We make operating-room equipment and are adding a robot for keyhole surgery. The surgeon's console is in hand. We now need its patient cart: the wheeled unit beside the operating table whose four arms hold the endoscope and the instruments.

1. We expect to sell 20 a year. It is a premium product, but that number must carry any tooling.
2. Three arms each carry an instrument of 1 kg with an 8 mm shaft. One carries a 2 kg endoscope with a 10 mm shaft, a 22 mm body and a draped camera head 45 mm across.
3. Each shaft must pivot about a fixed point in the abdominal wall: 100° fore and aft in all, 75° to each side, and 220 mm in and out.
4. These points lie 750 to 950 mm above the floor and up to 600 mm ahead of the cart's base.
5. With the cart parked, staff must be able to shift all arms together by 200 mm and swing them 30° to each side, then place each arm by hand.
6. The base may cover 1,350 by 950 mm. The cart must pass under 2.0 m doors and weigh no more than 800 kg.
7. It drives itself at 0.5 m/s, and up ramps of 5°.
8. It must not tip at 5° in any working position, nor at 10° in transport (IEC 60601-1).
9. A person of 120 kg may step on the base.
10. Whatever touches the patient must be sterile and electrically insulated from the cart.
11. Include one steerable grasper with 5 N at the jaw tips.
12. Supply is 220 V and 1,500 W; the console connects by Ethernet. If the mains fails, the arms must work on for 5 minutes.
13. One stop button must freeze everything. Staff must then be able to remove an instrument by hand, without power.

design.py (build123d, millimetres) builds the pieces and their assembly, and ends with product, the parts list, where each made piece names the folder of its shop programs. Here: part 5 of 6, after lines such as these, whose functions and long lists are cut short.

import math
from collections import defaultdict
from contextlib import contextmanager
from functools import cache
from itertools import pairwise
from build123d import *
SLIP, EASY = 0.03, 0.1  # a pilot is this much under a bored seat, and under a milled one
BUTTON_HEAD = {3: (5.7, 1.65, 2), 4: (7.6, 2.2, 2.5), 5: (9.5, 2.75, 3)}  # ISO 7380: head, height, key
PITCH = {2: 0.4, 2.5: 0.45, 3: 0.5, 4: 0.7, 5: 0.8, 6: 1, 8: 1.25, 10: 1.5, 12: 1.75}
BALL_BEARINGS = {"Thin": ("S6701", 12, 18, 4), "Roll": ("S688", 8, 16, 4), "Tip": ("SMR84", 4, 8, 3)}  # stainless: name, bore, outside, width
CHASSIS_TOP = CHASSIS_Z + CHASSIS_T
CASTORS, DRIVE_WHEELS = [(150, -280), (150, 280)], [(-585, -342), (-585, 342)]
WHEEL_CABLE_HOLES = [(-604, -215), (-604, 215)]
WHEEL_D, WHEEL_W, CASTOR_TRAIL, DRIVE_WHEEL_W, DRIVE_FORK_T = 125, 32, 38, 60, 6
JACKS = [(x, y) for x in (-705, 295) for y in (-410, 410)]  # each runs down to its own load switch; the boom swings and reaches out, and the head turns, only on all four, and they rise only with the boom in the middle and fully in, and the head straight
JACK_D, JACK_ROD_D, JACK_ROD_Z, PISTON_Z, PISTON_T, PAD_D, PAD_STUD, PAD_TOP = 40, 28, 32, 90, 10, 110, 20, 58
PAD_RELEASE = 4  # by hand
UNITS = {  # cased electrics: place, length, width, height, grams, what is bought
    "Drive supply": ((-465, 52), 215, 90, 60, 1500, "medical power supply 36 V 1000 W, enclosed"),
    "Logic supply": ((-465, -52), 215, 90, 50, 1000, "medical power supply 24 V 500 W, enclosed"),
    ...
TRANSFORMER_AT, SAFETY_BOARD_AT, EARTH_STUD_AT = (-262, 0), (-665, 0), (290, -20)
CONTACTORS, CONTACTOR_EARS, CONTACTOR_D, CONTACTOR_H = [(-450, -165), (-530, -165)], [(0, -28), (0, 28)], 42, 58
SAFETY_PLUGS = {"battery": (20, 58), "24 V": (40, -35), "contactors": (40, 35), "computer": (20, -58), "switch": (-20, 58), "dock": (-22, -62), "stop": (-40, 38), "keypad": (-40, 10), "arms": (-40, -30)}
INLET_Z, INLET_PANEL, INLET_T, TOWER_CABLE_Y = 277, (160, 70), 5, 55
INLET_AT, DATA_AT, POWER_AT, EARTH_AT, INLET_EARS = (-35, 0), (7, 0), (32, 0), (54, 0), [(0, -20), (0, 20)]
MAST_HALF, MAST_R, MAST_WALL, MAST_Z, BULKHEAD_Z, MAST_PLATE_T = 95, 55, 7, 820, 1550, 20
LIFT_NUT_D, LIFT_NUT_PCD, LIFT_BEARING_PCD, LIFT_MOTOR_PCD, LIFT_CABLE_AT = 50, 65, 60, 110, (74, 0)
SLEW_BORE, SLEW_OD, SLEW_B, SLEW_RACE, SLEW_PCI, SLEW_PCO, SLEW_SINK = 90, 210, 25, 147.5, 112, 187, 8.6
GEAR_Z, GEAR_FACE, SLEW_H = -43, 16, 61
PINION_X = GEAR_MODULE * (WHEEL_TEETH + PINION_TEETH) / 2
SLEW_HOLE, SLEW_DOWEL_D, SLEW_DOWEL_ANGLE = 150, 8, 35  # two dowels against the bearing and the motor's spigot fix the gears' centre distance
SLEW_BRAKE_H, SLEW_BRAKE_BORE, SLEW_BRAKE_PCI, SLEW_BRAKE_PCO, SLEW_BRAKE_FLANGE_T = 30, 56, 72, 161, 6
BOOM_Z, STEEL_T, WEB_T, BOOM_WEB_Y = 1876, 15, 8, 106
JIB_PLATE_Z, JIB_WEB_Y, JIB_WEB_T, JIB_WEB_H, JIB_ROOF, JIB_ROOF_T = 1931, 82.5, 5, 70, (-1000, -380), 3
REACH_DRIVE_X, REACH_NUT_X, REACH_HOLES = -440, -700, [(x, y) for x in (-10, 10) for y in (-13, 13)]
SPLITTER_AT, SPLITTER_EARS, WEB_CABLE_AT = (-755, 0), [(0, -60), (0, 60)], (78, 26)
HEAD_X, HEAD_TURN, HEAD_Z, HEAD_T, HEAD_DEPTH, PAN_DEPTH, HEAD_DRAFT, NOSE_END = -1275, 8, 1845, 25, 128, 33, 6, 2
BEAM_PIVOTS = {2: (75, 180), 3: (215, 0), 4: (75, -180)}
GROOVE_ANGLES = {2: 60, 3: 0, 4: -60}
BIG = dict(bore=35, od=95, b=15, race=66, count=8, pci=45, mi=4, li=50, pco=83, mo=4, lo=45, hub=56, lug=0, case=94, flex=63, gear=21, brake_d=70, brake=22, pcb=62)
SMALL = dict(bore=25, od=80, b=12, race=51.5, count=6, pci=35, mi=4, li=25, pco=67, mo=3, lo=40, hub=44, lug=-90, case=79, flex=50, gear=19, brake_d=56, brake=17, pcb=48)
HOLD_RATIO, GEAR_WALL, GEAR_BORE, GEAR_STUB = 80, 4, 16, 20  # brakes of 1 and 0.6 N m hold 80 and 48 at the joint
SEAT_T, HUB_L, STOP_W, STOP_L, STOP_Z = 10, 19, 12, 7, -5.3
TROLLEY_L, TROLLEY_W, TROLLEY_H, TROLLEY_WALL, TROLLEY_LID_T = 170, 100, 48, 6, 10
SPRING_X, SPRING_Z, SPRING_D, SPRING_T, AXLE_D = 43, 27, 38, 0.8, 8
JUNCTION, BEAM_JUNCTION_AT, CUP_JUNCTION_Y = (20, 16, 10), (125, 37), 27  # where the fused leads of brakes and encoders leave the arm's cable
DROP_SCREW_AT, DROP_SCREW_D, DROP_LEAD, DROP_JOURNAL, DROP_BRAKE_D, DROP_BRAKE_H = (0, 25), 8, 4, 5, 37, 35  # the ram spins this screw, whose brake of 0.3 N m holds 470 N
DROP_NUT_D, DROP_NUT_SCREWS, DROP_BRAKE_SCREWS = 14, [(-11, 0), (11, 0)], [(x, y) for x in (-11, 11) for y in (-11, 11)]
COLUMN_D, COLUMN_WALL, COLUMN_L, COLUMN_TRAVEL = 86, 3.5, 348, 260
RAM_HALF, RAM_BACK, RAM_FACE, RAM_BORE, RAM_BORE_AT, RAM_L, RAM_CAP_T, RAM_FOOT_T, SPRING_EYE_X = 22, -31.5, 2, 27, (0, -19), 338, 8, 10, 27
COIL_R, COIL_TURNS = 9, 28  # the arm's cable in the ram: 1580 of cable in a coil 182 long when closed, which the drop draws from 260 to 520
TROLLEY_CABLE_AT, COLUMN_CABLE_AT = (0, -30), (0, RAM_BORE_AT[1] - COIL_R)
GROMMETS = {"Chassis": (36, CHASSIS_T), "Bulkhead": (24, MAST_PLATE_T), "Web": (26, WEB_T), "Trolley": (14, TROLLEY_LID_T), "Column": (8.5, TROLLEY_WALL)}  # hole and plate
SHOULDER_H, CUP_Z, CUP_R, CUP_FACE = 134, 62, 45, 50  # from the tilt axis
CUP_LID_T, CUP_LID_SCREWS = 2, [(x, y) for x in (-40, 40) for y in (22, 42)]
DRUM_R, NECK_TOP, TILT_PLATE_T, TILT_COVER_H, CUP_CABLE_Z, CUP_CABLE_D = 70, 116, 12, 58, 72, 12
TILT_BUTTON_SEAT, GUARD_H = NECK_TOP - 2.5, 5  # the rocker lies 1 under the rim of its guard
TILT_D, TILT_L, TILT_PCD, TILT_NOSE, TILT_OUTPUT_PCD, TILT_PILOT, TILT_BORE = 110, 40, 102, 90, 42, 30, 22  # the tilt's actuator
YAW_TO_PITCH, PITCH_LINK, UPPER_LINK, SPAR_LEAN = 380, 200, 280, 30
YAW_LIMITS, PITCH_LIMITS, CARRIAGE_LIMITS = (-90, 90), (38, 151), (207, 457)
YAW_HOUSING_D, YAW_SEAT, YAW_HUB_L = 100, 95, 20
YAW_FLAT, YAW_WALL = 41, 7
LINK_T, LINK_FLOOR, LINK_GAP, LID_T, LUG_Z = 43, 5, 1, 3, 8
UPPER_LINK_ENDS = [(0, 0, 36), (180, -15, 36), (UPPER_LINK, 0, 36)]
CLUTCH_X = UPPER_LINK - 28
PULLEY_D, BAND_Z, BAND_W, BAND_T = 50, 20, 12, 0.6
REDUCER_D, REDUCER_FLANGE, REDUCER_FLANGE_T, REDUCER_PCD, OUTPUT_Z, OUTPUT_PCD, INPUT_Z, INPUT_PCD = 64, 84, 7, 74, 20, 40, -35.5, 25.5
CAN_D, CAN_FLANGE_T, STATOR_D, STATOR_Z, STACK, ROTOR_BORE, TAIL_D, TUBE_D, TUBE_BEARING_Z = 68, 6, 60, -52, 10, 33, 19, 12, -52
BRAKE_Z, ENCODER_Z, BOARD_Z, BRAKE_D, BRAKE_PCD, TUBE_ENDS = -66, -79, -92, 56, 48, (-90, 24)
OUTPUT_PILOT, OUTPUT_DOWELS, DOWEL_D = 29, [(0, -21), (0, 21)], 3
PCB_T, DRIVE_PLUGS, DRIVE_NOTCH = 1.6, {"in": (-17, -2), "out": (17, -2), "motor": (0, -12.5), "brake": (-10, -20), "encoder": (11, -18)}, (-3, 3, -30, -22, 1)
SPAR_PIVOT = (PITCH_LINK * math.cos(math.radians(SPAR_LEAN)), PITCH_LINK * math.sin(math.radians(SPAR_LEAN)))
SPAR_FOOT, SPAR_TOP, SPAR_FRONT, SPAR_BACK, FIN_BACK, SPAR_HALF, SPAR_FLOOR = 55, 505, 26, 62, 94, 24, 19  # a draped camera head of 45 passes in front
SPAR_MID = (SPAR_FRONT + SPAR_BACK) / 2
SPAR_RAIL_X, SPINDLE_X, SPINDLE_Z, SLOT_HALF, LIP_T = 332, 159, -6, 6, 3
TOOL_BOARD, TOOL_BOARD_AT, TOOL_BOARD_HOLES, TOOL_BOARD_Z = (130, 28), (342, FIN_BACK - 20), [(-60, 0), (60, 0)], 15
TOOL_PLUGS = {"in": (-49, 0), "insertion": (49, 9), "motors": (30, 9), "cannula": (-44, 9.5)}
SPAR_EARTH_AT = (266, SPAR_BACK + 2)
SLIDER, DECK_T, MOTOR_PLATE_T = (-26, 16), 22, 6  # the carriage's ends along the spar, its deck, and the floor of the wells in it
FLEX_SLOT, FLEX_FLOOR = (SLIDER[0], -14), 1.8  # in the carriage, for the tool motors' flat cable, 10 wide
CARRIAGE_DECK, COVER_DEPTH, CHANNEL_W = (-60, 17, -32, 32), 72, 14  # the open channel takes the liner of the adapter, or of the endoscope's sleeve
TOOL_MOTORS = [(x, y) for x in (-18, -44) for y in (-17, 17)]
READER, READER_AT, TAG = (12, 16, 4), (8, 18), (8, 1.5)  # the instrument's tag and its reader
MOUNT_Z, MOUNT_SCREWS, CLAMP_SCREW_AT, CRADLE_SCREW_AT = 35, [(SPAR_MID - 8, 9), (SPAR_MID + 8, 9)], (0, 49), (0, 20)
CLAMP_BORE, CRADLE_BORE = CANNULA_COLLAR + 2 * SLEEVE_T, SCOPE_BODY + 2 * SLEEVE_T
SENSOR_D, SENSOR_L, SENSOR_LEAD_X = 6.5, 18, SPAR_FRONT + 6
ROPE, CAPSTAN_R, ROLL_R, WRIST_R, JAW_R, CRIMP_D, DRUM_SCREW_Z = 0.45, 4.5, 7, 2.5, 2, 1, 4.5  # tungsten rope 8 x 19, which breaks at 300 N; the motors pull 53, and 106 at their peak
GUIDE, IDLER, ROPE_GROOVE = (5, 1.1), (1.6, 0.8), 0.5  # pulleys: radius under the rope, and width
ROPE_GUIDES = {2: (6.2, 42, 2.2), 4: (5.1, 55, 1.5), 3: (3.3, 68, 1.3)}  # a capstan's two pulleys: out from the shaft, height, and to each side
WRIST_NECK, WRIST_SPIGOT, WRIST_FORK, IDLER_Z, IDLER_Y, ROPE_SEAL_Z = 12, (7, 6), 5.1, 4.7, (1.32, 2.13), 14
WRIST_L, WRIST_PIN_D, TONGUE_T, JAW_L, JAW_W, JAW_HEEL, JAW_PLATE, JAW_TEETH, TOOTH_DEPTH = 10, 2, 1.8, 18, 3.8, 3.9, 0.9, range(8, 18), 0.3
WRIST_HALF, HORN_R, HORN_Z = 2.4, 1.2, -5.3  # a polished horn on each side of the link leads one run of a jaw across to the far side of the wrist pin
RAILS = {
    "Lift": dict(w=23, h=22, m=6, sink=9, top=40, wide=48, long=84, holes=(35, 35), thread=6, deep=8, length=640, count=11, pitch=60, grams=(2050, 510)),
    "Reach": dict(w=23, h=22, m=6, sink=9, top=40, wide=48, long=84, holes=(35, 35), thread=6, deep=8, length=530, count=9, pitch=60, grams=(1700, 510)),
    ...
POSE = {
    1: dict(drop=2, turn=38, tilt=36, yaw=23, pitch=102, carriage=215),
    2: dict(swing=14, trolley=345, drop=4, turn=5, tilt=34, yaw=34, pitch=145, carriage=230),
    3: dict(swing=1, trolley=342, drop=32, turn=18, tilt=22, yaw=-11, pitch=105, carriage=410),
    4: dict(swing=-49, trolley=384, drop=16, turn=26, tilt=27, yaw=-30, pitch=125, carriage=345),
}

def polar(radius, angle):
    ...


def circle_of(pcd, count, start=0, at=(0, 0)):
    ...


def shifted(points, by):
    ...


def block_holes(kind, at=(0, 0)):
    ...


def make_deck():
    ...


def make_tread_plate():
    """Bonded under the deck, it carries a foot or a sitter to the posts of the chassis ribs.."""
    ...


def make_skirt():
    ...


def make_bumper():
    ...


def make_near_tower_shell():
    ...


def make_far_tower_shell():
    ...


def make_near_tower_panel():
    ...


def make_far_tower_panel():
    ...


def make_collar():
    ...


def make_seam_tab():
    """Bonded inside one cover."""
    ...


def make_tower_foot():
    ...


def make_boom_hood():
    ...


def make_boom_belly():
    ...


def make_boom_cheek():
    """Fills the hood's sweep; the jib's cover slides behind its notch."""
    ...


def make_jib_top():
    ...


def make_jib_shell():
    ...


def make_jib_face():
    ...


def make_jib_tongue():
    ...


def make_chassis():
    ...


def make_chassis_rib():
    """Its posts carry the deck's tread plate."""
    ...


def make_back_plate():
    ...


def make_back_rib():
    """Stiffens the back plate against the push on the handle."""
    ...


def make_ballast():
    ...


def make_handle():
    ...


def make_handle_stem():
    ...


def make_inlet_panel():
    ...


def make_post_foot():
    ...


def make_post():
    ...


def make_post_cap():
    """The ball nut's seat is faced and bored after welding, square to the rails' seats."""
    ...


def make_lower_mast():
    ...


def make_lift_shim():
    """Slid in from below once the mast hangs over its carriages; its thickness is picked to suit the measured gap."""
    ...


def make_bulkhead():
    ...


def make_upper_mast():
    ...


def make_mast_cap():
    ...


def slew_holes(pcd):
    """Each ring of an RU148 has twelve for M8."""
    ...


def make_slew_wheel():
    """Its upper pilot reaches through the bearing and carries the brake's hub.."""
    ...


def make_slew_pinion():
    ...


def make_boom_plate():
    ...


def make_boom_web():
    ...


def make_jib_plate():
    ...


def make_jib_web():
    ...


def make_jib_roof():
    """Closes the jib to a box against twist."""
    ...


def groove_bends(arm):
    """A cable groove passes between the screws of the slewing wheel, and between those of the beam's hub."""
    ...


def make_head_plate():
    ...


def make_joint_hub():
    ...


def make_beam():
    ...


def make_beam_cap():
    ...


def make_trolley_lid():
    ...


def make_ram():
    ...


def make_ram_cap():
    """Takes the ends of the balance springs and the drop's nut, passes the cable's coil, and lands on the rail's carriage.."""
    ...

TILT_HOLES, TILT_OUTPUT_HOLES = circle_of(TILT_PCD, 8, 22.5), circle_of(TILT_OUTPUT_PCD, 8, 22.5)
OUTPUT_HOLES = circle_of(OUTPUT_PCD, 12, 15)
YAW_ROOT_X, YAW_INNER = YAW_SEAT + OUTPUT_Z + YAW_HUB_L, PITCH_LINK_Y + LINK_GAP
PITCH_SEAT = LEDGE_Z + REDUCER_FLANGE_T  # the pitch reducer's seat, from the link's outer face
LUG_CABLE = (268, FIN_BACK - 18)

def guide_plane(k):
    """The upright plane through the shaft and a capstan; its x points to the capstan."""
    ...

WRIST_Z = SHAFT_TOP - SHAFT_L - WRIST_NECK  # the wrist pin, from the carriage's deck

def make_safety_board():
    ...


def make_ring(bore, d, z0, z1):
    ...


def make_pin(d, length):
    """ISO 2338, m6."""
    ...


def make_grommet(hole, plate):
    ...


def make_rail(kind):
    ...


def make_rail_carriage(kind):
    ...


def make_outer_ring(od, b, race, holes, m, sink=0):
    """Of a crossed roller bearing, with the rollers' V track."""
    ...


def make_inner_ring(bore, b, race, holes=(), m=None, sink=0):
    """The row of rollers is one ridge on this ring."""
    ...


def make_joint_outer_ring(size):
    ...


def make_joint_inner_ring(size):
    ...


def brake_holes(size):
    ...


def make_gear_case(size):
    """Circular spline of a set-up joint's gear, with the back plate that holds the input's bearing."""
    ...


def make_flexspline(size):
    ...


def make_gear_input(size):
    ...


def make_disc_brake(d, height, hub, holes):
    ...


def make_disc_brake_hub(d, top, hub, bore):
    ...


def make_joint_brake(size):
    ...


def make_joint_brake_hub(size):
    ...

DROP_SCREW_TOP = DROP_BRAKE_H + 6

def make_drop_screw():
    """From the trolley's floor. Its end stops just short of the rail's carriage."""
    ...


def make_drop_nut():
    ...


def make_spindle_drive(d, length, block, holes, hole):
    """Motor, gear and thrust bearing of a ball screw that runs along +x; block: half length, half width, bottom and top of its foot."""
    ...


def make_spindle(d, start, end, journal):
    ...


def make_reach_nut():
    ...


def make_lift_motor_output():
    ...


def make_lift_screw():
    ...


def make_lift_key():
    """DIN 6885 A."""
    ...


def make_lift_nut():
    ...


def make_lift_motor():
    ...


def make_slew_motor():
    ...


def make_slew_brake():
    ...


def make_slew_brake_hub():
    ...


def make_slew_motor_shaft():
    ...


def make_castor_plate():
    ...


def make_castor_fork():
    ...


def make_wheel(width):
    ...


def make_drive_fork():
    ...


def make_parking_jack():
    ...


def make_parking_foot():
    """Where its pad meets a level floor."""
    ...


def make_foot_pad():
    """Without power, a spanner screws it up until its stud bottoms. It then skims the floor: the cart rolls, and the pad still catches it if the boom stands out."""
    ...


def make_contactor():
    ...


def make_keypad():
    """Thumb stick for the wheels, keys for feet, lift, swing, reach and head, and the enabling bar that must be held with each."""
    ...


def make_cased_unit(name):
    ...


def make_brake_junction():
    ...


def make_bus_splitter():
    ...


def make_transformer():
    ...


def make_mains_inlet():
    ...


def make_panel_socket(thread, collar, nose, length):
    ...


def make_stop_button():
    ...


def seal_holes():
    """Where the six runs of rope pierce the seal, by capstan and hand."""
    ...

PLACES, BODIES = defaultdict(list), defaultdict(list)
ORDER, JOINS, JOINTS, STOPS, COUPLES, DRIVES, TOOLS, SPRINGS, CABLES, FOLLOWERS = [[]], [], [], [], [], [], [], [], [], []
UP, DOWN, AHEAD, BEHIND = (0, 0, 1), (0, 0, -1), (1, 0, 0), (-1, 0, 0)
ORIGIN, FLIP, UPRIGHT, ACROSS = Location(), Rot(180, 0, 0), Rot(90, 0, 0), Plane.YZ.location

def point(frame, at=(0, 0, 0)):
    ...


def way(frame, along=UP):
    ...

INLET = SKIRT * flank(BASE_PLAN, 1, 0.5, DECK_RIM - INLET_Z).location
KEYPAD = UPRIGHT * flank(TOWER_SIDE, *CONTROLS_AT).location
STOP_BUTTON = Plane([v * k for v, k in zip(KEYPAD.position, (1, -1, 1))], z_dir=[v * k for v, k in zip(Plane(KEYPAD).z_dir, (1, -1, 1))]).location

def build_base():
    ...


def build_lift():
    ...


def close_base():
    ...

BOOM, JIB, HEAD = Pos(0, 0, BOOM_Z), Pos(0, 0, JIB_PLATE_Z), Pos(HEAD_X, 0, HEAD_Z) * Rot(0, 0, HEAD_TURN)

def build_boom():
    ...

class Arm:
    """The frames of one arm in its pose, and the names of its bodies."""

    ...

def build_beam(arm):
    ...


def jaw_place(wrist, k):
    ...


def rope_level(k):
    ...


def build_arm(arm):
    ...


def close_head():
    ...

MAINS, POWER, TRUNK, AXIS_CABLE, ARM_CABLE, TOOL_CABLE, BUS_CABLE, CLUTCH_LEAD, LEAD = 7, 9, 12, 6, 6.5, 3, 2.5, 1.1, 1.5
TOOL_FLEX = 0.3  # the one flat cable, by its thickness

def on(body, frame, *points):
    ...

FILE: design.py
def cable(d, corners, finish="black rubber"):
    """Lays a cable from corner to corner, with bends of four diameters where there is room."""
    bodies, points = zip(*corners)
    runs = [b - a for a, b in zip(points, points[1:])]
    wanted = [0, *[4 * max(d, 1) * math.tan(math.radians(a.get_angle(b)) / 2) for a, b in zip(runs, runs[1:])], 0]
    shares = [min(1, run.length / max(a + b, 1e-9)) for run, a, b in zip(runs, wanted, wanted[1:])]
    reaches = [0, *[reach * min(a, b) for reach, a, b in zip(wanted[1:], shares, shares[1:])], 0]
    through = []
    for k, run in enumerate(runs):
        along = run.normalized()
        ends = [(bodies[k], points[k] + along * reaches[k]), (bodies[k + 1], points[k + 1] - along * reaches[k + 1])]
        if (ends[1][1] - ends[0][1]).length < d / 4:
            ends = ends[1:] if k else ends[:1]
        through += [[body, [round(v, 3) for v in at], [round(v, 4) for v in along]] for body, at in ends]
    CABLES.append({"d": d, "finish": finish, "through": through})


def leads(d, body, frame, apart, *points, count=2):
    """Single cores side by side."""
    for k in range(count):
        cable(d, on(body, frame * Pos(Vector(apart) * (k - (count - 1) / 2)), *points))


def wire_base():
    def lay(d, *points, finish="black rubber"):
        cable(d, on("base", ORIGIN, *points), finish)

    board, over, way_y = CHASSIS_TOP + 10 + PCB_T, 315, TOWER_CABLE_Y
    inlet, socket, pin = point(INLET, (*INLET_AT, INLET_T - 45)), point(INLET, (*DATA_AT, INLET_T - 12)), point(INLET, (*EARTH_AT, INLET_T - 12))
    stud_x, stud_y = EARTH_STUD_AT
    plug = {name: shifted([at], SAFETY_BOARD_AT)[0] for name, at in SAFETY_PLUGS.items()}

    def from_board(name, z):
        return (*plug[name], board), (*plug[name], z)

    lay(MAINS, inlet, (300, *inlet[1:]), (255, way_y, INLET_Z), (170, way_y, INLET_Z), (-100, way_y, 238), (-196, way_y, 238))
    lay(3, (inlet[0], 20, inlet[2]), (stud_x, 20, inlet[2]), (stud_x, 20, CHASSIS_TOP + 2), (stud_x, stud_y + 4.3, CHASSIS_TOP + 2), finish="green rubber")
    lay(3, pin, (stud_x, *pin[1:]), (stud_x, pin[1], CHASSIS_TOP + 2), (stud_x, stud_y - 4.3, CHASSIS_TOP + 2), finish="green rubber")
    lay(5, socket, (335, *socket[1:]), (295, -26, INLET_Z + 8), (262, -way_y, INLET_Z), (170, -way_y, INLET_Z), (-100, -way_y, 238), (-178, -way_y, 238), (-178, -130, 230), (-203, -130, 230), finish="blue rubber")
    for side, top in ((1, 240), (-1, 230)):
        lay(MAINS, (-300, side * 27, 268), (-300, side * 27, 296), (-392, side * 27, 296), (-392, side * 27, top))
    lay(MAINS, *from_board("24 V", 220), (-559.5, plug["24 V"][1], 220))
    lay(5, (-262, 45, 268), (-262, 45, 284), (-262, 100, 284))
    lay(MAINS, *from_board("battery", 262), (-560, 160, 262), (-377, 160, 262))
    lay(AXIS_CABLE, *from_board("computer", 275), (-360, -112, 275), (-360, -112, 250))
    (first, y), (second, _) = CONTACTORS
    r, top, block = CONTACTOR_D / 2, CHASSIS_TOP + CONTACTOR_H, CHASSIS_TOP + UNITS["Distribution block"][3]
    lay(POWER, (-430, 97, 220), (-430, 140, 220), (-377, 140, 220))  # supply, battery, both contactors, distribution block
    lay(POWER, (-377, 185, 280), (first, 185, 280), (first, y, 292), (first, y, top))
    lay(POWER, (first - r, y, 212), (second + r, y, 212))
    lay(POWER, (second - r, y, 212), (-598, y, 212))
    lay(4, *from_board("contactors", 256), (second, y, 256), (second, y, top))
    lay(4, (second + r, y, 228), (first - r, y, 228))
    lay(MAINS, *from_board("arms", 262), (-670, -114, 262), (-670, -114, block))
    for (x, y), (wheel_x, wheel_y), start in zip(WHEEL_CABLE_HOLES, DRIVE_WHEELS, ([(-604, -190, 215)], [(-604, -114, block), (-604, -114, 288)])):
        lay(5, *start, (x, y, start[-1][2]), (x, y, 125), (wheel_x - 15, wheel_y - math.copysign(DRIVE_WHEEL_W / 2 + 0.5 + DRIVE_FORK_T, y), 125))
    lay(4, *from_board("dock", 245), (-679, -122, 245), (-679, -122, block))
    lay(MAINS, (-674, -155, block), (-674, -155, 262), (-745, -120, 262), (-745, 150, 262), (-694, 150, 262), (-694, 150, CHASSIS_TOP + UNITS["Brake chopper"][3]))
    x, y, z = point(INLET, (*POWER_AT, INLET_T - 12))
    for apart, end in ((1.6, from_board("switch", 335)[::-1]), (-1.6, [(-420, -85, 335), (-420, -85, CHASSIS_TOP + UNITS["Logic supply"][3])])):
        lane = apart - way_y
        lay(3, (x, y + apart, z), (335, y + apart, z), (280, lane, z - 6), (170, lane, z - 6), (-100, lane, 232), (-184, lane, 232), (-184, lane + 25, 280), (-184, lane + 25, 335), *end)
    for side in (-1, 1):
        (front, y), (rear, _) = (at for at in JACKS if at[1] * side > 0)
        lay(4, (-682, side * 20 - 150, 215), (-730, side * 20 - 150, 215), (-730, side * 280, 215), (front, side * 320, 215), (front, y - side * 26, 215))
        lay(4, (front + 26, y, 263), (rear - 26, y, 263))
    for side, name, place, depth in ((1, "stop", STOP_BUTTON, 41), (-1, "keypad", KEYPAD, 24)):
        x, y, z = point(place, (0, 0, -depth))
        lane = side * (way_y + 9)
        lay(4, *from_board(name, 300), (-560, lane, 300), (-440, lane, 300), (-400, lane, over), (-125, lane, over), (-125, side * 135, over), (95, side * 135, over), (95, side * 135, z), (x, side * 110, z), (x, y + side * 11, z))
    mast_top, web_z = BOOM_Z - SLEW_H, BOOM_Z + STEEL_T + WEB_CABLE_AT[1]
    cable(AXIS_CABLE, on("base", ORIGIN, (-635, -114, block), (-635, -114, over), (-560, way_y - 4, over), (-95, way_y - 4, over), (-95, 112, 420), (-95, 112, 640), (-20, 112, 640), (-20, 112, 400))
          + on("mast", ORIGIN, (77, 112, 400), (77, 18, 400), (77, 18, 1400), (70, 5, 1520), (70, 5, 1670), (31, 14, 1670)))
    cable(AXIS_CABLE, on("mast", ORIGIN, (0, 15, BULKHEAD_Z + MAST_PLATE_T + 205)) + on("boom", ORIGIN, (0, 15, web_z), (PINION_X - 33, 15, web_z)))
    cable(TRUNK, on("base", ORIGIN, (-630, -184, block), (-630, -184, over), (-520, 3 - way_y, over), (-95, 3 - way_y, over), (-95, -112, 420), (-95, -112, 640), (-15, -112, 640), (-15, -112, 400))
          + on("mast", ORIGIN, (77, -112, 400), (77, -2, 400), (77, -2, 1710), (42, -8, 1785), (-8, -10, mast_top + 5))
          + on("boom", ORIGIN, (-8, -10, web_z), (WEB_CABLE_AT[0] + 5, -10, web_z), (WEB_CABLE_AT[0] + 5, -134, web_z), (-70, -128, web_z), (-420, -128, web_z))
          + on("jib", ORIGIN, (-420, -122, 2005), (-240, -122, 2005), (-240, -40, 2005), (-560, -40, 1961), (-660, 30, 1961), (SPLITTER_AT[0] + 22, 30, 1961)))


def wire_boom():
    over = BOOM_Z + SLEW_BRAKE_H + 5
    cable(AXIS_CABLE, on("boom", ORIGIN, (PINION_X - 33, 25, over), (-80, 25, over), (-160, 0, over), (REACH_DRIVE_X + 136, 0, over)))
    cable(AXIS_CABLE, on("jib", JIB, (SPLITTER_AT[0] - 22, 0, 30), (-830, 0, 30), (-950, 0, STEEL_T + 31), (HEAD_X + PINION_X + 150, 0, STEEL_T + 31)))
    for body, frame in (("boom", BOOM), ("jib", JIB * Pos(HEAD_X, 0, 0))):
        leads(LEAD, body, frame, (0, 3, 0), (PINION_X - 33, 0, SLEW_BRAKE_H - 4), (SLEW_HOLE / 2 - 1, 0, SLEW_BRAKE_H - 4))

def wire_set_up(arm):
    """The arm's cable from the splitter to the yaw drive. Each set-up joint gets two leads for its brake, and a bus cable for its encoder or scale."""
    half, over = JUNCTION[0] / 2, SLEW_BRAKE_H + 18
    lane, bore = {1: (-64, (-14, -6)), 2: (64, (0, 14)), 3: (56, (12, 4)), 4: (-56, (4, -13))}[arm.n]
    run = on("jib", JIB, (SPLITTER_AT[0] - 22, lane * 1.5 - math.copysign(58, lane), 30), (-830, lane * 1.5 - math.copysign(58, lane), 30), (-950, lane, over), (HEAD_X + 60, lane, over))
    run += on("head", HEAD, (*bore, JIB_PLATE_Z + over - HEAD_Z))
    if arm.n in BEAM_PIVOTS:
        beam, at, (x, y), (_, entry) = arm("beam"), arm.pose["trolley"], BEAM_JUNCTION_AT, TROLLEY_CABLE_AT
        loop = at / 2 + 367  # it rolls across the beam, under the rail
        run += on("head", HEAD, *[(*bend, 10) for bend in (polar(8, GROOVE_ANGLES[arm.n]), *groove_bends(arm.n), BEAM_PIVOTS[arm.n])])
        cable(ARM_CABLE, run + on(beam, arm.beam, (-4, 0, 2), (48, 0, 2), (88, y, 23), (x - half, y, 23)))
        run = on(beam, arm.beam, (x + half, y, 23), (190, y, 23), (loop - 80, y, 23), (loop, y, 5))
        run += on(arm.hanger, arm.beam, (loop, entry, 5), (loop - 60, entry, 18), (at - 2, entry, 18))
        leads(LEAD, beam, arm.beam, (0, 0, 2), (x - 5, y - JUNCTION[1] / 2, 22), (x - 5, 0, 22), (BIG["brake_d"] / 2, 0, 22))
        cable(BUS_CABLE, on(beam, arm.beam, (x + 3, y - JUNCTION[1] / 2, 22), (x + 3, -12, 22), (*polar(BIG["brake_d"] / 2, -20), 16)))
        leads(LEAD, arm.hanger, arm.beam, (2, 0, 0), (at + 32, entry, 18), (at + 32, -22, 14))  # fused, moulded branches, here and in the trolley
        cable(BUS_CABLE, on(arm.hanger, arm.beam, (at + 40, entry, 18), (at + 40, -22, 14)))
    else:
        run += on("head", arm.column, (*bore, 75), (*COLUMN_CABLE_AT, 25))
    top, bottom, corners = COLUMN_L + arm.pose["drop"] - 30, 58, 4 * COIL_TURNS
    coil = [(*shifted([polar(COIL_R * math.sqrt(2), 90 * k - 45)], RAM_BORE_AT)[0], top + (bottom - top) * k / corners) for k in range(corners + 1)]
    run += on(arm.hanger, arm.column, (*COLUMN_CABLE_AT, TROLLEY_WALL + 2)) + on(arm("ram"), arm.ram, (*COLUMN_CABLE_AT, top + 12), *coil, (8, RAM_BORE_AT[1], bottom - 12), (0, -10, 8), (0, -4, -16))
    way_z = CUP_CABLE_Z - 1.5
    cable(ARM_CABLE, run + on(arm("shoulder"), arm.shoulder, (0, -2, 104), (0, -4.5, way_z - 3), (0, CUP_JUNCTION_Y - half, way_z - 3)))
    start, beside = CUP_JUNCTION_Y + half, TILT_D / 2 + 8
    run = on(arm("shoulder"), arm.shoulder, (-1.8, start, way_z), (-1.8, 70, way_z), (0, 88, beside), (0, 114, beside), (0, 114, 0))
    board = YAW_SEAT + BOARD_Z - PCB_T
    cable(ARM_CABLE, run + on(arm("yaw unit"), arm.tilt, (0, 90, 0), (-7, 45, 0), (-7, 32, 0), (-20, 12, 0), (board, 12, 0)))
    cable(4, on(arm("shoulder"), arm.shoulder, (3.5, start, way_z), (3.5, 66, way_z), (12, 82, way_z), (12, 82, TILT_D / 2 - 1.3)))
    cable(BUS_CABLE, on(arm("shoulder"), arm.shoulder, (-2, 74, TILT_BUTTON_SEAT - 5), (-2, 74, 95), (-10, 74, 80), (-10, 74, TILT_D / 2 - 0.7)))
    low, top = CUP_Z + CUP_LID_T + JUNCTION[2], SHOULDER_H - SEAT_T - SMALL["b"] - SMALL["gear"] - SMALL["brake"]
    leads(LEAD, arm("shoulder"), arm.shoulder, (8, 0, 0), (0, CUP_JUNCTION_Y - 5, low), (0, CUP_JUNCTION_Y - 5, top))
    cable(BUS_CABLE, on(arm("shoulder"), arm.shoulder, (0, CUP_JUNCTION_Y - 5, low), (0, CUP_JUNCTION_Y - 5, top)))
    brake_y = DROP_SCREW_AT[1] - DROP_BRAKE_D / 2
    leads(LEAD, arm.hanger, arm.column, (2, 0, 0), (*COLUMN_CABLE_AT, 13), (0, brake_y, 13))
    cable(BUS_CABLE, on(arm.hanger, arm.column, (*COLUMN_CABLE_AT, 18), (0, -8, 34), (0, brake_y, 34)))


def wire_module(body, seat):
    """Motor, brake and encoder, through the board's notch to their sockets."""
    back = BOARD_Z - PCB_T
    for name, count, d, start in (("motor", 3, 1.4, (0, -25.5, STATOR_Z - 4.5)), ("brake", 2, 0.9, (1.6, -23, BRAKE_Z - 8)), ("encoder", 1, 1.2, (-2, -23, ENCODER_Z - 5))):
        x, y = DRIVE_PLUGS[name]
        leads(d, body, seat, (d, 0, 0), start, (*start[:2], back - 10), (-x, y, back - 10), (-x, y, back), count=count)


def wire_arm(arm):
    unit, base, first, second, spar, slider = map(arm, ("yaw unit", "yaw link", "pitch link", "upper link", "spar", "carriage"))
    wire_set_up(arm)
    wire_module(unit, arm.yaw_seat)
    wire_module(first, arm.pitch_seat)
    for side in (-1, 1):
        coil, eye = side * (SPRING_X - (SPRING_D + SPRING_T) / 2), side * (SPRING_EYE_X + SPRING_T / 2)
        cable(SPRING_T, on(arm.hanger, arm.column, (coil, 0, SPRING_Z - 1)) + on(arm("ram"), arm.ram, (eye, 0, RAM_L + RAM_CAP_T + 1), (eye, 0, RAM_L + RAM_CAP_T / 2 + 2)), "stainless steel")
    # The cables are drawn in with their contacts crimped on, and the plugs' housings are clipped on afterwards
    back, groove, plug_h = BOARD_Z - PCB_T, YAW_INNER + 12, 20
    cable(ARM_CABLE, on(unit, arm.yaw_seat, (-22, 0, back), (-26, 0, back - plug_h), (2, 0, back - plug_h), (0, 0, back + 10))
          + on(base, arm.yaw, (166, 0, 0), (166, 96, 0), (290, groove, 0), (YAW_TO_PITCH + 2, groove + 1.5, 0), (YAW_TO_PITCH, 60, 0))
          + on(first, arm.pitch_seat, (2, 0, back - plug_h), (-26, 0, back - plug_h), (-22, 0, back)))
    plug = {name: (TOOL_BOARD_AT[0] + x, TOOL_BOARD_AT[1] - y) for name, (x, y) in TOOL_PLUGS.items()}
    low, deep, board, floor = 8.3, PITCH_SEAT - back, TOOL_BOARD_Z - PCB_T, 3 - SPAR_HALF
    to_spar = on(second, arm.upper, (0, -1.4, 36), (35, -1.4, 36), (80, 0, low), (UPPER_LINK + 1.5, 0, low))
    to_spar += on(spar, arm.spar, (*SPAR_PIVOT, 20), (250, LUG_CABLE[1] + 4.5, 20), (275, LUG_CABLE[1] - 1, 2), (*plug["in"], 2), (*plug["in"], board))
    runs = [(TOOL_CABLE, -1.4, to_spar)]
    for y, x in ((0.7, CLUTCH_X + 2), (1.8, CLUTCH_X - 2)):
        runs.append((CLUTCH_LEAD, y, on(second, arm.upper, (0, y, 36), (x - 15, y, 36), (x, 22, 33), (x, UPPER_LINK_ENDS[0][2] - 5, LINK_T / 2 + 4.5))))
    for d, y, onward in runs:
        cable(d, on(first, arm.pitch, (17, y, deep), (17, y, deep + plug_h - 2), (36, y, deep + plug_h - 2), (41, y, 110), (56, y, 60), (56, y, low), (PITCH_LINK + 1.5, y, low)) + onward)
    lane = floor + BUS_CABLE / 2 + 0.2
    sensor_z, beside = CLAMP_SCREW_AT[1], SPAR_MID - 5
    cable(2, on(spar, arm.spar, (sensor_z, CLAMP_BORE / 2 + SENSOR_L, -1.2), (sensor_z, SENSOR_LEAD_X, -1.2), (85, SENSOR_LEAD_X - 0.5, -1.2), (105, SENSOR_LEAD_X - 0.5, lane), (135, beside, lane),
                (plug["cannula"][0], beside, lane), (*plug["cannula"], lane), (*plug["cannula"], board)))
    cable(LEAD, on(spar, arm.spar, (275, LUG_CABLE[1] - 1, 2), (*SPAR_EARTH_AT, 2), (*SPAR_EARTH_AT, SPAR_FLOOR - BUTTON_HEAD[4][1])), "green rubber")
    cable(BUS_CABLE, on(spar, arm.spar, (*plug["insertion"], board), (*plug["insertion"], lane), (plug["insertion"][0], SPAR_MID, lane), (SPINDLE_X - 12, SPAR_MID, lane), (SPINDLE_X - 30, SPAR_MID, SPINDLE_Z - 12)))
    if arm.n > 1:  # the flat cable rolls in a loop ahead of the carriage, and is folded square at each end of the loop
        at, behind, slot = arm.pose["carriage"], SPAR_BACK - 8.7, sum(FLEX_SLOT) / 2
        loop, over, under, neck = SPINDLE_X + 10 + (at - CARRIAGE_LIMITS[0]) / 2, FLEX_FLOOR + 2.5, floor + TOOL_FLEX, CHANNEL_W / 2 + 2.6
        (near, y), (far, _) = TOOL_MOTORS[1::2]
        cable(TOOL_FLEX, on(spar, arm.spar, (*plug["motors"], board), (*plug["motors"], under), (plug["motors"][0], behind, under), (loop, behind, under))
              + on(slider, arm.spar, (loop, behind, over), (at + slot, behind, over)) + on(slider, arm.carriage, (SPAR_MID - 8, FLEX_FLOOR + 0.4, slot), (neck, FLEX_FLOOR + 0.4, slot), (neck - 4, y, slot), (near + 8, y, slot)), "copper")
        leads(1, slider, arm.carriage, (0, 0, 3), (near + 8, y, -37), (neck, y, -37), (neck, -y, -37), (near + 8, -y, -37))
        cable(2, on(slider, arm.carriage, (neck - 4, y, slot), (*READER_AT, slot + 8), (*READER_AT, SLIDER[1] - READER[2])))
        for side in (-1, 1):
            leads(1, slider, arm.carriage, (0, 0, 3), (near - 8, side * y, -37), (far + 8, side * y, -37))


def wrap(body, frame, radius, start, end):
    """A rope's way round a drum or pulley about the frame's z, from one angle to another."""
    angles = start, (start + end) / 2, end
    return [[body, point(frame, polar(radius + ROPE / 2 + 0.02, angle)), way(frame, polar(1, angle + math.copysign(90, end - start)))] for angle in angles]


def rope_instrument(arm):
    """Each capstan winds one run in as it pays the other out."""
    shaft, wrist = "instrument shaft", arm.deck * Pos(0, 0, WRIST_Z)
    crossing = math.degrees(math.acos((2 * IDLER[0] + ROPE) / IDLER_Z))
    across = math.degrees(math.asin((IDLER[0] + HORN_R + ROPE) / -HORN_Z))
    for k, at in enumerate(TOOL_MOTORS, 1):
        out, z, apart = ROPE_GUIDES.get(k, (0, 0, ROLL_R))
        for hand, y in zip((-1, 1), IDLER_Y):
            leaves = math.degrees(math.atan2(-at[1], -at[0]) + hand * math.acos((CAPSTAN_R - apart) / (math.hypot(*at) - out)))
            level_of_run = arm.deck * Pos(0, 0, rope_level(k) + hand)
            run = wrap(arm(f"disc {k}"), level_of_run * Pos(*at), CAPSTAN_R, leaves + hand * 120, leaves)
            if k == 1:
                run += wrap(shaft, level_of_run, ROLL_R, leaves, 0)
            else:
                run += wrap(arm("carriage"), arm.deck * guide_plane(k).location * Pos(out, z, hand * apart), GUIDE[0], 90, 180)
                run += [[shaft, point(wrist, (*seal_holes()[k, hand], ROPE_SEAL_Z + up)), way(wrist, DOWN)] for up in (3, 0)]
            if k == 2:
                run += wrap("wrist", wrist * UPRIGHT, WRIST_R, hand * 94 - 90, -90)
            if k > 2:
                flank_of_run = wrist * Rot(0, 0, 180 * (k - 3) + 90 * (1 - hand))
                idlers = flank_of_run * Pos(0, y, 0) * UPRIGHT
                run += wrap(shaft, idlers * Pos(0, IDLER_Z, 0), IDLER[0], 177, 270 - crossing) + wrap("wrist", idlers, IDLER[0], 90 - crossing, -3 if hand > 0 else -across)
                if hand < 0:
                    run += wrap("wrist", flank_of_run * Pos(0, sum(IDLER_Y) / 2, HORN_Z) * UPRIGHT, HORN_R, 180 - across, 180)
                run += wrap(f"jaw {k - 2}", jaw_place(wrist, k - 2) * Pos(0, 0, (JAW_PLATE + JAW_W / 2) / 2), JAW_R, hand * 90, 0)
            CABLES.append({"d": ROPE, "finish": "bright steel", "through": run})


# ======== What each piece is
WHITE, GREY, SILVER = "#e9e9e4 paint", "#55585a paint", "#aeb4b2 paint"
ALUMINIUM, EXTRUDED, SHEET, STEEL, STAINLESS = "aluminium 6061-T6", "aluminium 6063-T6", "aluminium 5052-H32", "mild steel S235", "stainless steel 303"
RUSTLESS, WASHED_SCREWS = {"material": "stainless steel 316", "finish": "stainless steel"}, ("Set screw M2.5x4", "Tapping screw 2.9x13")  # A4, for washer and autoclave
MADE = {
    ("ABS V0", WHITE): ["Bumper", "Near tower panel", "Far tower panel", "Boom hood", "Jib top", "Head nose", "Head pan"],
    ("ABS V0", GREY): ["Skirt", "Near tower shell", "Far tower shell", "Boom belly", "Boom cheek", "Jib shell"],
    ("ABS V0", SILVER): ["Deck"],
    ("ABS", WHITE): ["Beam cap", "Lug cap", "Carriage cover", "Pitch hood"],
    ("resin", WHITE): ["Tilt cover"],
    ("PETG", GREY): ["Collar", "Head face", "Jib face", "Jib tongue"],
    ("ABS", "dark grey plastic"): ["Seam tab", "Tower foot"],
    ("resin", "light grey plastic"): ["Sterile adapter", "Adapter lid", "Instrument base", "Instrument frame", "Instrument box", "Stop ring", "Scope sleeve"],
    ("acetal (POM)", "white plastic"): ["Adapter disc", "Cannula sleeve"],
    ("silicone", "black rubber"): ["Slot lip"],
    (STEEL, "black paint"): ["Chassis", "Chassis rib", "Back plate", "Back rib", "Ballast", "Post foot", "Post", "Post cap", "Boom plate", "Boom web", "Jib plate", "Jib web", "Jib roof"],
    ("steel C45", "blackened steel"): ["Slew wheel", "Slew pinion"],
    ("stainless steel 304", "stainless steel"): ["Handle", "Handle stem", "Cable tube", "Lift shim", "Disc spring"],
    ("stainless steel 316", "stainless steel"): ["Cannula", "Cannula clamp", "Instrument shaft", "Wrist base", "Wrist link"],
    ("stainless steel 420", "stainless steel"): ["Jaw"],
    (STAINLESS, "stainless steel"): ["Rotor shaft", "Pivot post", "Post retainer", "Capstan", "Rope drum", "Roll drum", "Guide pulley", "Wrist idler", "Disc hub"],
    (EXTRUDED, WHITE): ["Lower mast", "Upper mast", "Beam"],
    (EXTRUDED, GREY): ["Column"],
    (EXTRUDED, "anodised aluminium"): ["Ram"],
    (SHEET, WHITE): ["Trolley lid", "Turn cup lid", "Service lid", "Pitch link lid", "Upper link lid"],
    (SHEET, "anodised aluminium"): ["Inlet panel"],
    (SHEET, "aluminium"): ["Tread plate"],
    (ALUMINIUM, WHITE): ["Bulkhead", "Mast cap", "Head plate", "Trolley", "Turn cup", "Tilt plate", "Yaw housing", "Yaw hub", "Upper yaw link", "Lower yaw link",
                         "Pitch link", "Upper link", "Spar", "Spar cover", "Carriage"],
    (ALUMINIUM, "anodised aluminium"): ["Ram cap", "Motor housing", "Tube bush", "Bearing spacer", "Tool disc", "Camera cradle"],
    ("aluminium 7075-T6", "anodised aluminium"): ["Joint hub", "Ram foot", "Hub pulley", "Elbow pulley", "Base pulley"],
    ("FR4", "green plastic"): ["Drive board", "Tool board", "Safety board"],
}


def threads(points, m, z0, z1, male=False, pitch=None):
    return [{"male": male, "d": m, "pitch": pitch or PITCH[m], "from": [*at, z0], "to": [*at, z1]} for at in points]


def brake_threads(size):
    top = size["b"] + size["gear"]
    return threads(brake_holes(size), 3, top, top - GEAR_WALL)


def bought(name, *parts, material="steel", finish="bright steel"):
    """One unit; its parts as (piece, grams) or (piece, grams, threads)."""
    return {piece: {"bought": name, "material": material, "finish": finish, "grams": grams, **({"threads": more[0]} if more else {})} for piece, grams, *more in parts}


def piece_list():
    centre = [(0, 0)]
    pieces = {name: {"folder": name.lower().replace(" ", "_"), "material": material, "finish": finish} for (material, finish), names in MADE.items() for name in names}
    pieces["Cannula sleeve"]["flexible"] = True
    for name in PLACES:
        size = name.split()[-1]
        for start, standard in (("Screw", "ISO4762"), ("Button screw", "ISO7380"), ("Countersunk", "ISO10642"), ("Set screw", "ISO4026"), ("Tapping", "TAPPING"), ("Nut", "ISO4032")):
            if name.startswith(start):
                pieces[name] = {"bought": f"{standard} {size}", **(RUSTLESS if name in WASHED_SCREWS else {"finish": "zinc steel"})}
        if name.startswith("Standoff"):
            m, length = map(int, size[1:].split("x"))
            ends = threads(centre, m, 0, -1.6 * m, True) + threads(centre, m, length, length - 2.5 * m)
            pieces |= bought(f"hexagon standoff, male-female, {size}", (name, round(m * m * length / 107, 1), ends), material="aluminium", finish="aluminium")
    for name, size in (("Pulley dowel", f"{DOWEL_D}x12"), ("Slew dowel", f"{SLEW_DOWEL_D}x24"), ("Spring axle", f"{AXLE_D}x{TROLLEY_W}")):
        pieces[name] = {"bought": f"ISO2338 {size}"}
    for name, length in (("Rope guide", 10), ("Wrist pin", 8), ("Jaw pin", 6), ("Roll pin", 6), ("Disc pin", 14)):
        pieces[name] = {"bought": f"ISO2338 {WRIST_PIN_D}x{length}", **RUSTLESS}
    for kind, (name, bore, d, width) in BALL_BEARINGS.items():
        rings = [(f"{kind} bearing {which} ring", round((d * d - bore * bore) * width / 450, 1)) for which in ("outer", "inner")]
        pieces |= bought(f"stainless deep groove ball bearing {name}, {bore} x {d} x {width}", *rings, material="stainless steel")
    pieces["End screw"] = {"bought": "ISO7380 M4x6", "finish": "blackened steel"}
    for name in ("Pivot bearing outer ring", "Pivot bearing inner ring"):
        pieces[name] = {"bought": "BEARING 6804"}
    for name, (hole, plate) in GROMMETS.items():
        pieces |= bought(f"rubber grommet for a {hole} mm hole, {plate} mm panel", (f"{name} grommet", 1), material="rubber", finish="black rubber")
    for kind, rail in RAILS.items():
        extra = ", with spring-applied rail brake 24 V 10 W and absolute scale, 36 V CAN" if kind == "Beam" else ""
        pieces |= bought(f"profile rail and carriage {rail['w']} wide, {rail['length']} long{extra}", (f"{kind} rail", rail["grams"][0]),
                         (f"{kind} rail carriage", rail["grams"][1], threads(block_holes(kind), rail["thread"], rail["top"], rail["top"] - rail["deep"])))
    for name, unit in UNITS.items():
        pieces |= bought(unit[5], (name, unit[4]), finish="black plastic" if name == "Battery" else "aluminium")
    for name, span in (("Pitch band", PITCH_LINK), ("Upper band", UPPER_LINK)):
        length = round(2 * span + math.pi * PULLEY_D)
        pieces |= bought(f"steel belt {BAND_W} x {BAND_T}, eight plies of high-yield 301, with two turnbuckles, {length} long", (name, round(length / 18) + 12), material="stainless steel")
    black = dict(finish="black paint")
    for unit in (
        bought("swivel castor 125 mm, polyurethane, 300 kg", ("Castor plate", 450), ("Castor fork", 750), ("Castor wheel", 800), finish="grey plastic"),
        bought("fixed drive wheel 125 mm, geared hub servo motor 36 V 250 W, 25 N m, with drive, spring-applied brake and hand release", ("Drive fork", 1000), ("Drive wheel", 2800), finish="grey plastic"),
        bought("electric lifting foot, linear actuator 36 V 20 W, lifts 3500 N, holds 7000 N, stroke 35, self-locking, with its own CAN drive, enable input and load switch",
               ("Parking jack", 1500), ("Parking foot", 300, threads(centre, PAD_STUD, JACK_ROD_Z, PAD_TOP + PAD_RELEASE, pitch=2.5))),
        bought("rigid levelling pad 110 mm, M20, with non-slip sole", ("Foot pad", 520, threads(centre, PAD_STUD, 20, PAD_TOP, True, 2.5)), **black),
        bought("DC contactor 48 V 60 A with mirror contact, coil 24 V 2 W", ("Contactor", 190), material="PA6", finish="black plastic"),
        bought("sealed CAN keypad 24 V 2 W with thumb stick and two-channel enabling bar, 22 mm bush", ("Keypad", 140, threads(centre, 22, 0, -14, True, 1.5)), material="PA6", finish="dark grey plastic"),
        bought("toroidal medical isolating transformer 220 V 1500 VA", ("Transformer", 11500), **black),
        bought("IEC 60320 C14 mains inlet 250 V 10 A with filter, two fuses and switch", ("Mains inlet", 90), material="PA6", finish="black plastic"),
        bought("bus splitter 36 V 40 A, one inlet and five keyed outlets, each fused with 7.5 A for the drives and 2 A for the brakes", ("Bus splitter", 190), material="PA6", finish="black plastic"),
        bought("moulded cable splice, 11 cores, 50 V, with a subminiature fuse in each 36 V branch, self-adhesive", ("Brake junction", 5), material="PA6", finish="black plastic"),
        bought("M12 X-coded Ethernet panel socket", ("Console socket", 25, threads(centre, 12, 0, -12, True)), material="brass"),
        bought("latching push switch 12 mm, two poles, 48 V 1 A", ("Power switch", 12, threads(centre, 12, 0, -12, True)), material="stainless steel"),
        bought("equipotential pin 6 mm, DIN 42801", ("Equipotential pin", 12, threads(centre, 6, 0, -12, True)), material="brass"),
        bought("emergency stop button 22 mm, twist release, 2 NC, 24 V 3 A", ("Stop button", 55, threads(centre, 22, 0, -14, True, 1.5)), material="PA6", finish="red plastic"),
        bought("panel ring nut M22 x 1.5", ("Stop button nut", 2, threads(centre, 22, 0, 6, pitch=1.5)), material="PA6", finish="black plastic"),
        bought("keypad ring nut M22 x 1.5", ("Keypad nut", 2, threads(centre, 22, 0, 6, pitch=1.5)), material="PA6", finish="black plastic"),
        bought("ball screw and nut 32 x 5 with safety nut, thread 400 long, 18.8 kN", ("Lift screw", 2700, threads(centre, 25, 44, 26, True, 1.5)), ("Lift nut", 800)),
        bought("flanged double-row thrust angular contact bearing 25 x 75 x 28", ("Lift bearing outer ring", 550), ("Lift bearing inner ring", 170)),
        bought("parallel key DIN 6885 A 6 x 6 x 25", ("Lift key", 7)),
        bought("precision lock nut M25 x 1.5", ("Lift lock nut", 95, threads(centre, 25, 0, 14, pitch=1.5))),
        bought("servo motor 36 V 400 W with drive, brake, absolute encoder and 10 to 1 planetary gearbox, keyed hollow output", ("Lift motor", 3900), ("Lift motor output", 200), **black),
        bought("right-angle servo gear motor 36 V 100 W, 45 N m, with drive, brake, absolute encoder and an output for a second brake",
               ("Slew motor", 2500), ("Slew motor shaft", 170, threads(centre, 5, GEAR_Z - STEEL_T + 0.3, GEAR_Z - STEEL_T + 13)), **black),
        bought("shaft end washer 5.3 x 22 x 2", ("End washer", 6)),
        bought("ball screw drive 12 x 4 with servo motor 36 V 60 W, drive, brake and absolute encoder",
               ("Reach drive", 800, threads(REACH_HOLES, 5, -20, 18)), ("Reach screw", 280), ("Reach nut", 300, threads(REACH_HOLES, 5, 20, 8))),
        bought("crossed roller slewing bearing RU148 X, 90 x 210 x 25, static 76.8 kN", ("Slew bearing outer ring", 3040), ("Slew bearing inner ring", 1860)),
        bought("crossed roller bearing RU66, 35 x 95 x 15, with through holes in both rings, static 22.3 kN", ("Large bearing outer ring", 370), ("Large bearing inner ring", 250)),
        bought("crossed roller bearing 25 x 80 x 12, with through holes in both rings, static 10.6 kN", ("Small bearing outer ring", 260), ("Small bearing inner ring", 140)),
        bought(f"flat hollow strain wave reducer set, size 25, {HOLD_RATIO} to 1, 96 N m peak, with input bearing", ("Large gear case", 480, brake_threads(BIG)), ("Large flexspline", 70), ("Large gear input", 130)),
        bought("spring-applied brake 1 N m, 24 V 9 W, bore 20, with multi-turn absolute encoder, 36 V CAN", ("Large brake", 360), ("Large brake hub", 50), **black),
        bought("spring-applied multi-disc friction brake 300 N m, 36 V 30 W, hollow, free of backlash", ("Slew brake", 2000), ("Slew brake hub", 1100), **black),
        bought("hollow strain wave servo actuator size 25, 120 to 1, 87 N m, 36 V 100 W, with crossed roller output, drive, brake and absolute encoder",
               ("Tilt drive", 1700), ("Tilt drive output", 400, threads(TILT_OUTPUT_HOLES, 5, YAW_FLAT - CUP_FACE, YAW_FLAT - CUP_FACE + 11)), **black),
        bought(f"flat hollow strain wave reducer set, size 20, {HOLD_RATIO} to 1, 51 N m peak, with input bearing", ("Small gear case", 330, brake_threads(SMALL)), ("Small flexspline", 45), ("Small gear input", 80)),
        bought("spring-applied brake 0.6 N m, 24 V 6 W, bore 20, with multi-turn absolute encoder, 36 V CAN", ("Small brake", 165), ("Small brake hub", 35), **black),
        bought(f"ball screw and nut {DROP_SCREW_D} x {DROP_LEAD}, thread 275 long, 1.4 kN", ("Drop screw", 110, threads(centre, DROP_JOURNAL, DROP_SCREW_TOP - 10, DROP_SCREW_TOP, True)), ("Drop nut", 16)),
        bought("spring-applied brake 0.3 N m, 24 V 5 W, with thrust bearings and multi-turn absolute encoder, 36 V CAN", ("Drop brake", 170), ("Drop brake hub", 25), **black),
        bought("constant-force spring 100 N, two plies 32 wide, on a spool", ("Balance spring", 150), material="stainless steel"),
        bought("strain wave reducer, hollow unit size 17, 100 to 1, 24 N m", ("Reducer", 560),
               ("Reducer output", 200, threads(OUTPUT_HOLES, 3, OUTPUT_Z, OUTPUT_Z - 7.5)), ("Wave generator", 90, threads(circle_of(INPUT_PCD, 6), 3, INPUT_Z, -28.9))),
        bought("frameless brushless motor 60 x 10, bore 33, 0.5 N m, wound for 36 V 2.8 A and 1000 rpm", ("Stator", 150), ("Rotor", 35), finish="copper"),
        bought("spring-applied brake 0.6 N m, 36 V 5 W, bore 19", ("Motor brake", 140), ("Motor brake disc", 25), **black),
        bought("dual absolute magnetic ring encoder, 19 bit, 3.3 V", ("Encoder", 22), ("Rotor encoder ring", 12), ("Output encoder ring", 14), **black),
        bought("sealed clutch push button, 24 V 3 A", ("Clutch button", 5), material="PC", finish="black plastic"),
        bought("sealed rocker switch, up - off - down, 24 V 50 mA", ("Tilt button", 5), material="PC", finish="black plastic"),
        bought("disposable cannula seal for 8 mm instruments, with duckbill valve and Luer gas port", ("Cannula seal", 6), material="silicone", finish="white rubber"),
        bought("silicone septum 7 x 3", ("Rope seal", 0.1), material="silicone", finish="white rubber"),
        bought("flush needle 18 G, 1.2 x 565, with Luer hub", ("Flush tube", 5), material="stainless steel 316"),
        bought("autoclavable RFID disc tag 8 x 1.5, ISO 15693, passive", ("Instrument tag", 0.2), material="PPS-GF40", finish="black plastic"),
        bought("potted RFID reader 13.56 MHz, 3.3 V, SPI, ferrite-backed", ("Tag reader", 2), material="PC", finish="black plastic"),
        bought("inductive proximity sensor 6.5 x 18, flush, range 3, 24 V, PNP normally closed", ("Cannula sensor", 4), material="stainless steel"),
        bought("precision shim ring 2.05 x 5 x 0.5", ("Wrist ring", 0.06), material="stainless steel"),
        bought("precision spacer 2.05 x 3 x 1.8", ("Idler spacer", 0.05), material="stainless steel"),
        bought("ball screw drive 8 x 2 with brushless motor 36 V 30 W, drive, brake and encoder", ("Insertion drive", 190), ("Insertion screw", 115), ("Insertion nut", 20)),
        bought("planetary gear motor 16 mm, 24 V 5 W, 44 to 1, 0.25 N m, with encoder and spring-applied brake 0.012 N m, 36 V 2 W", ("Tool motor", 68, threads(circle_of(12, 2), 2, 0, -5)), ("Tool motor shaft", 1.1)),
        bought("knurled thumb screw DIN 464 M4 x 6", ("Thumb screw", 8, threads(centre, 4, 0, -6, True)), material="stainless steel"),
    ):
        pieces |= unit
    return pieces


SET_UP = {"lift": 40, "boom swing": 12, "boom reach": -80, "head turn": -12, "arm 1 drop": 10, "arm 1 turn": -30, "arm 1 tilt": -20, "arm 2 swing": 23, "arm 2 drop": 140, "arm 2 turn": -10,
          "arm 3 trolley": 220, "arm 3 drop": 140, "arm 4 swing": -5, "arm 4 trolley": 178, "arm 4 drop": 80, "arm 4 turn": 30}
REACH_IN = {"arm 1 yaw": 10, "arm 1 pitch": 30, "arm 1 insertion": -140, "arm 2 yaw": 5, "arm 2 pitch": 0, "arm 2 insertion": -130, "arm 4 yaw": 30, "arm 4 pitch": 20, "arm 4 insertion": 100,
            "arm 3 yaw": -15, "arm 3 pitch": 5, "arm 3 insertion": 160, "arm 3 disc 1": 90, "arm 3 disc 2": -15, "arm 3 disc 3": 20, "arm 3 disc 4": -20}
GRASP_AND_LIFT = {"arm 1 yaw": -30, "arm 1 pitch": -10, "arm 1 insertion": -40, "arm 2 yaw": -35, "arm 2 pitch": -40, "arm 2 insertion": -20, "arm 4 yaw": -10, "arm 4 pitch": -20, "arm 4 insertion": -50,
                  "arm 3 yaw": 25, "arm 3 pitch": 40, "arm 3 insertion": 60, "arm 3 disc 1": -180, "arm 3 disc 2": 40, "arm 3 disc 3": 0, "arm 3 disc 4": 0}
SHOW = [{"move": move, "seconds": seconds} for move, seconds in ((SET_UP, 1.6), (REACH_IN, 1.4), (GRASP_AND_LIFT, 1.8), (dict.fromkeys(REACH_IN, 0), 1.2), (dict.fromkeys(SET_UP, 0), 1.4))]

if __name__ == "__main__":
    build_base()
    build_lift()
    close_base()
    build_boom()
    camera_arm, *tool_arms = arms = [Arm(number) for number in POSE]
    for each in tool_arms:
        build_beam(each)
    build_arm(camera_arm)
    close_head()
    for each in tool_arms:
        build_arm(each)
    wire_base()
    wire_boom()
    for each in arms:
        wire_arm(each)
    rope_instrument(arms[2])

    def copies(piece, shape):
        return [place * shape for place in PLACES[piece]]

    assembly = Compound(children=[
        *copies("Chassis", make_chassis()),  # Chassis
        *copies("Chassis rib", make_chassis_rib()),  # Chassis rib
        *copies("Back plate", make_back_plate()),  # Back plate
        *copies("Back rib", make_back_rib()),  # Back rib
        *copies("Castor plate", make_castor_plate()),  # Castor plate
        *copies("Castor fork", make_castor_fork()),  # Castor fork
        *copies("Castor wheel", make_wheel(WHEEL_W)),  # Castor wheel
        *copies("Drive fork", make_drive_fork()),  # Drive fork
        *copies("Drive wheel", make_wheel(DRIVE_WHEEL_W)),  # Drive wheel
        *copies("Skirt", make_skirt()),  # Skirt
        *copies("Bumper", make_bumper()),  # Bumper
        *copies("Inlet panel", make_inlet_panel()),  # Inlet panel
        *copies("Mains inlet", make_mains_inlet()),  # Mains inlet
        *copies("Console socket", make_panel_socket(12, 17, 12, 16)),  # Console socket
        *copies("Power switch", make_panel_socket(12, 16, 10, 6)),  # Power switch
        *copies("Equipotential pin", make_panel_socket(6, 10, 6, 20)),  # Equipotential pin
        *copies("Parking jack", make_parking_jack()),  # Parking jack
        *copies("Parking foot", make_parking_foot()),  # Parking foot
        *copies("Foot pad", make_foot_pad()),  # Foot pad
        *copies("Chassis grommet", make_grommet(*GROMMETS["Chassis"])),  # Chassis grommet
        *copies("Contactor", make_contactor()),  # Contactor
        *copies("Transformer", make_transformer()),  # Transformer
        *copies("Drive supply", make_cased_unit("Drive supply")),  # Drive supply
        *copies("Logic supply", make_cased_unit("Logic supply")),  # Logic supply
        *copies("Battery", make_cased_unit("Battery")),  # Battery
        *copies("Cart computer", make_cased_unit("Cart computer")),  # Cart computer
        *copies("Distribution block", make_cased_unit("Distribution block")),  # Distribution block
        *copies("Brake chopper", make_cased_unit("Brake chopper")),  # Brake chopper
        *copies("Safety board", make_safety_board()),  # Safety board
        *copies("Ballast", make_ballast()),  # Ballast
        *copies("Post foot", make_post_foot()),  # Post foot
        *copies("Post", make_post()),  # Post
        *copies("Post cap", make_post_cap()),  # Post cap
        *copies("Lift rail", make_rail("Lift")),  # Lift rail
        *copies("Lift rail carriage", make_rail_carriage("Lift")),  # Lift rail carriage
        *copies("Lift screw", make_lift_screw()),  # Lift screw
        *copies("Lift nut", make_lift_nut()),  # Lift nut
        *copies("Lower mast", make_lower_mast()),  # Lower mast
        *copies("Lift shim", make_lift_shim()),  # Lift shim
        *copies("Bulkhead", make_bulkhead()),  # Bulkhead
        *copies("Bulkhead grommet", make_grommet(*GROMMETS["Bulkhead"])),  # Bulkhead grommet
        *copies("Lift bearing outer ring", make_outer_ring(75, 28, 42, circle_of(LIFT_BEARING_PCD, 4, 45), 6)),  # Lift bearing outer ring
        *copies("Lift bearing inner ring", make_inner_ring(25, 28, 42)),  # Lift bearing inner ring
        *copies("Lift lock nut", make_ring(25, 40, 0, 14)),  # Lift lock nut
        *copies("Lift key", make_lift_key()),  # Lift key
        *copies("Lift motor", make_lift_motor()),  # Lift motor
        *copies("Lift motor output", make_lift_motor_output()),  # Lift motor output
        *copies("Upper mast", make_upper_mast()),  # Upper mast
        *copies("Mast cap", make_mast_cap()),  # Mast cap
        *copies("Far tower shell", make_far_tower_shell()),  # Far tower shell
        *copies("Tower foot", make_tower_foot()),  # Tower foot
        *copies("Seam tab", make_seam_tab()),  # Seam tab

        *copies("Stop button", make_stop_button()),  # Stop button
        *copies("Stop button nut", make_ring(22, 29, 0, 6)),  # Stop button nut
        *copies("Near tower shell", make_near_tower_shell()),  # Near tower shell
        *copies("Keypad", make_keypad()),  # Keypad
        *copies("Keypad nut", make_ring(22, 29, 0, 6)),  # Keypad nut
        *copies("Collar", make_collar()),  # Collar
        *copies("Deck", make_deck()),  # Deck
        *copies("Tread plate", make_tread_plate()),  # Tread plate
        *copies("Far tower panel", make_far_tower_panel()),  # Far tower panel
        *copies("Near tower panel", make_near_tower_panel()),  # Near tower panel
        *copies("Handle stem", make_handle_stem()),  # Handle stem
        *copies("Handle", make_handle()),  # Handle
        *copies("Slew wheel", make_slew_wheel()),  # Slew wheel
        *copies("Boom plate", make_boom_plate()),  # Boom plate
        *copies("Boom web", make_boom_web()),  # Boom web
        *copies("Web grommet", make_grommet(*GROMMETS["Web"])),  # Web grommet
        *copies("Slew dowel", make_pin(SLEW_DOWEL_D, 24)),  # Slew dowel
        *copies("Slew bearing outer ring", make_outer_ring(SLEW_OD, SLEW_B, SLEW_RACE, slew_holes(SLEW_PCO), 8, SLEW_SINK)),  # Slew bearing outer ring
        *copies("Slew bearing inner ring", make_inner_ring(SLEW_BORE, SLEW_B, SLEW_RACE, slew_holes(SLEW_PCI), 8, SLEW_SINK)),  # Slew bearing inner ring
        *copies("Slew motor", make_slew_motor()),  # Slew motor
        *copies("Slew motor shaft", make_slew_motor_shaft()),  # Slew motor shaft
        *copies("Slew pinion", make_slew_pinion()),  # Slew pinion
        *copies("End washer", make_ring(5.3, 22, 0, 2)),  # End washer
        *copies("Slew brake", make_slew_brake()),  # Slew brake
        *copies("Slew brake hub", make_slew_brake_hub()),  # Slew brake hub
        *copies("Reach drive", make_spindle_drive(32, 120, (16, 19, -20, 18), REACH_HOLES, 5)),  # Reach drive
        *copies("Reach screw", make_spindle(12, 16.5, 340, 8)),  # Reach screw
        *copies("Reach nut", make_reach_nut()),  # Reach nut
        *copies("Jib plate", make_jib_plate()),  # Jib plate
        *copies("Jib web", make_jib_web()),  # Jib web
        *copies("Jib roof", make_jib_roof()),  # Jib roof
        *copies("Reach rail", make_rail("Reach")),  # Reach rail
        *copies("Reach rail carriage", make_rail_carriage("Reach")),  # Reach rail carriage
        *copies("Bus splitter", make_bus_splitter()),  # Bus splitter
        *copies("Boom belly", make_boom_belly()),  # Boom belly
        *copies("Jib shell", make_jib_shell()),  # Jib shell
        *copies("Head plate", make_head_plate()),  # Head plate
        *copies("Jib top", make_jib_top()),  # Jib top
        *copies("Jib face", make_jib_face()),  # Jib face
        *copies("Jib tongue", make_jib_tongue()),  # Jib tongue
        *copies("Boom hood", make_boom_hood()),  # Boom hood
        *copies("Boom cheek", make_boom_cheek()),  # Boom cheek
        *copies("Joint hub", make_joint_hub()),  # Joint hub
        *copies("Beam", make_beam()),  # Beam
        *copies("Beam rail", make_rail("Beam")),  # Beam rail
        *copies("Beam rail carriage", make_rail_carriage("Beam")),  # Beam rail carriage
        *copies("Beam cap", make_beam_cap()),  # Beam cap
        *copies("Brake junction", make_brake_junction()),  # Brake junction
        *copies("Trolley lid", make_trolley_lid()),  # Trolley lid
        *copies("Trolley grommet", make_grommet(*GROMMETS["Trolley"])),  # Trolley grommet
        *copies("Large bearing outer ring", make_joint_outer_ring(BIG)),  # Large bearing outer ring
        *copies("Large bearing inner ring", make_joint_inner_ring(BIG)),  # Large bearing inner ring
        *copies("Large gear case", make_gear_case(BIG)),  # Large gear case
        *copies("Large flexspline", make_flexspline(BIG)),  # Large flexspline
        *copies("Large gear input", make_gear_input(BIG)),  # Large gear input
        *copies("Large brake", make_joint_brake(BIG)),  # Large brake
        *copies("Large brake hub", make_joint_brake_hub(BIG)),  # Large brake hub
        *copies("Ram", make_ram()),  # Ram
        *copies("Column rail", make_rail("Column")),  # Column rail
        *copies("Column rail carriage", make_rail_carriage("Column")),  # Column rail carriage
        *copies("Ram cap", make_ram_cap()),  # Ram cap
        *copies("Drop screw", make_drop_screw()),  # Drop screw
        *copies("Drop nut", make_drop_nut()),  # Drop nut
        *copies("Drop brake", make_disc_brake(DROP_BRAKE_D, DROP_BRAKE_H, 10, DROP_BRAKE_SCREWS)),  # Drop brake
        *copies("Drop brake hub", make_disc_brake_hub(DROP_BRAKE_D, DROP_BRAKE_H + 0.5, 10, DROP_JOURNAL + SLIP)),  # Drop brake hub
        *copies("Column grommet", make_grommet(*GROMMETS["Column"])),  # Column grommet
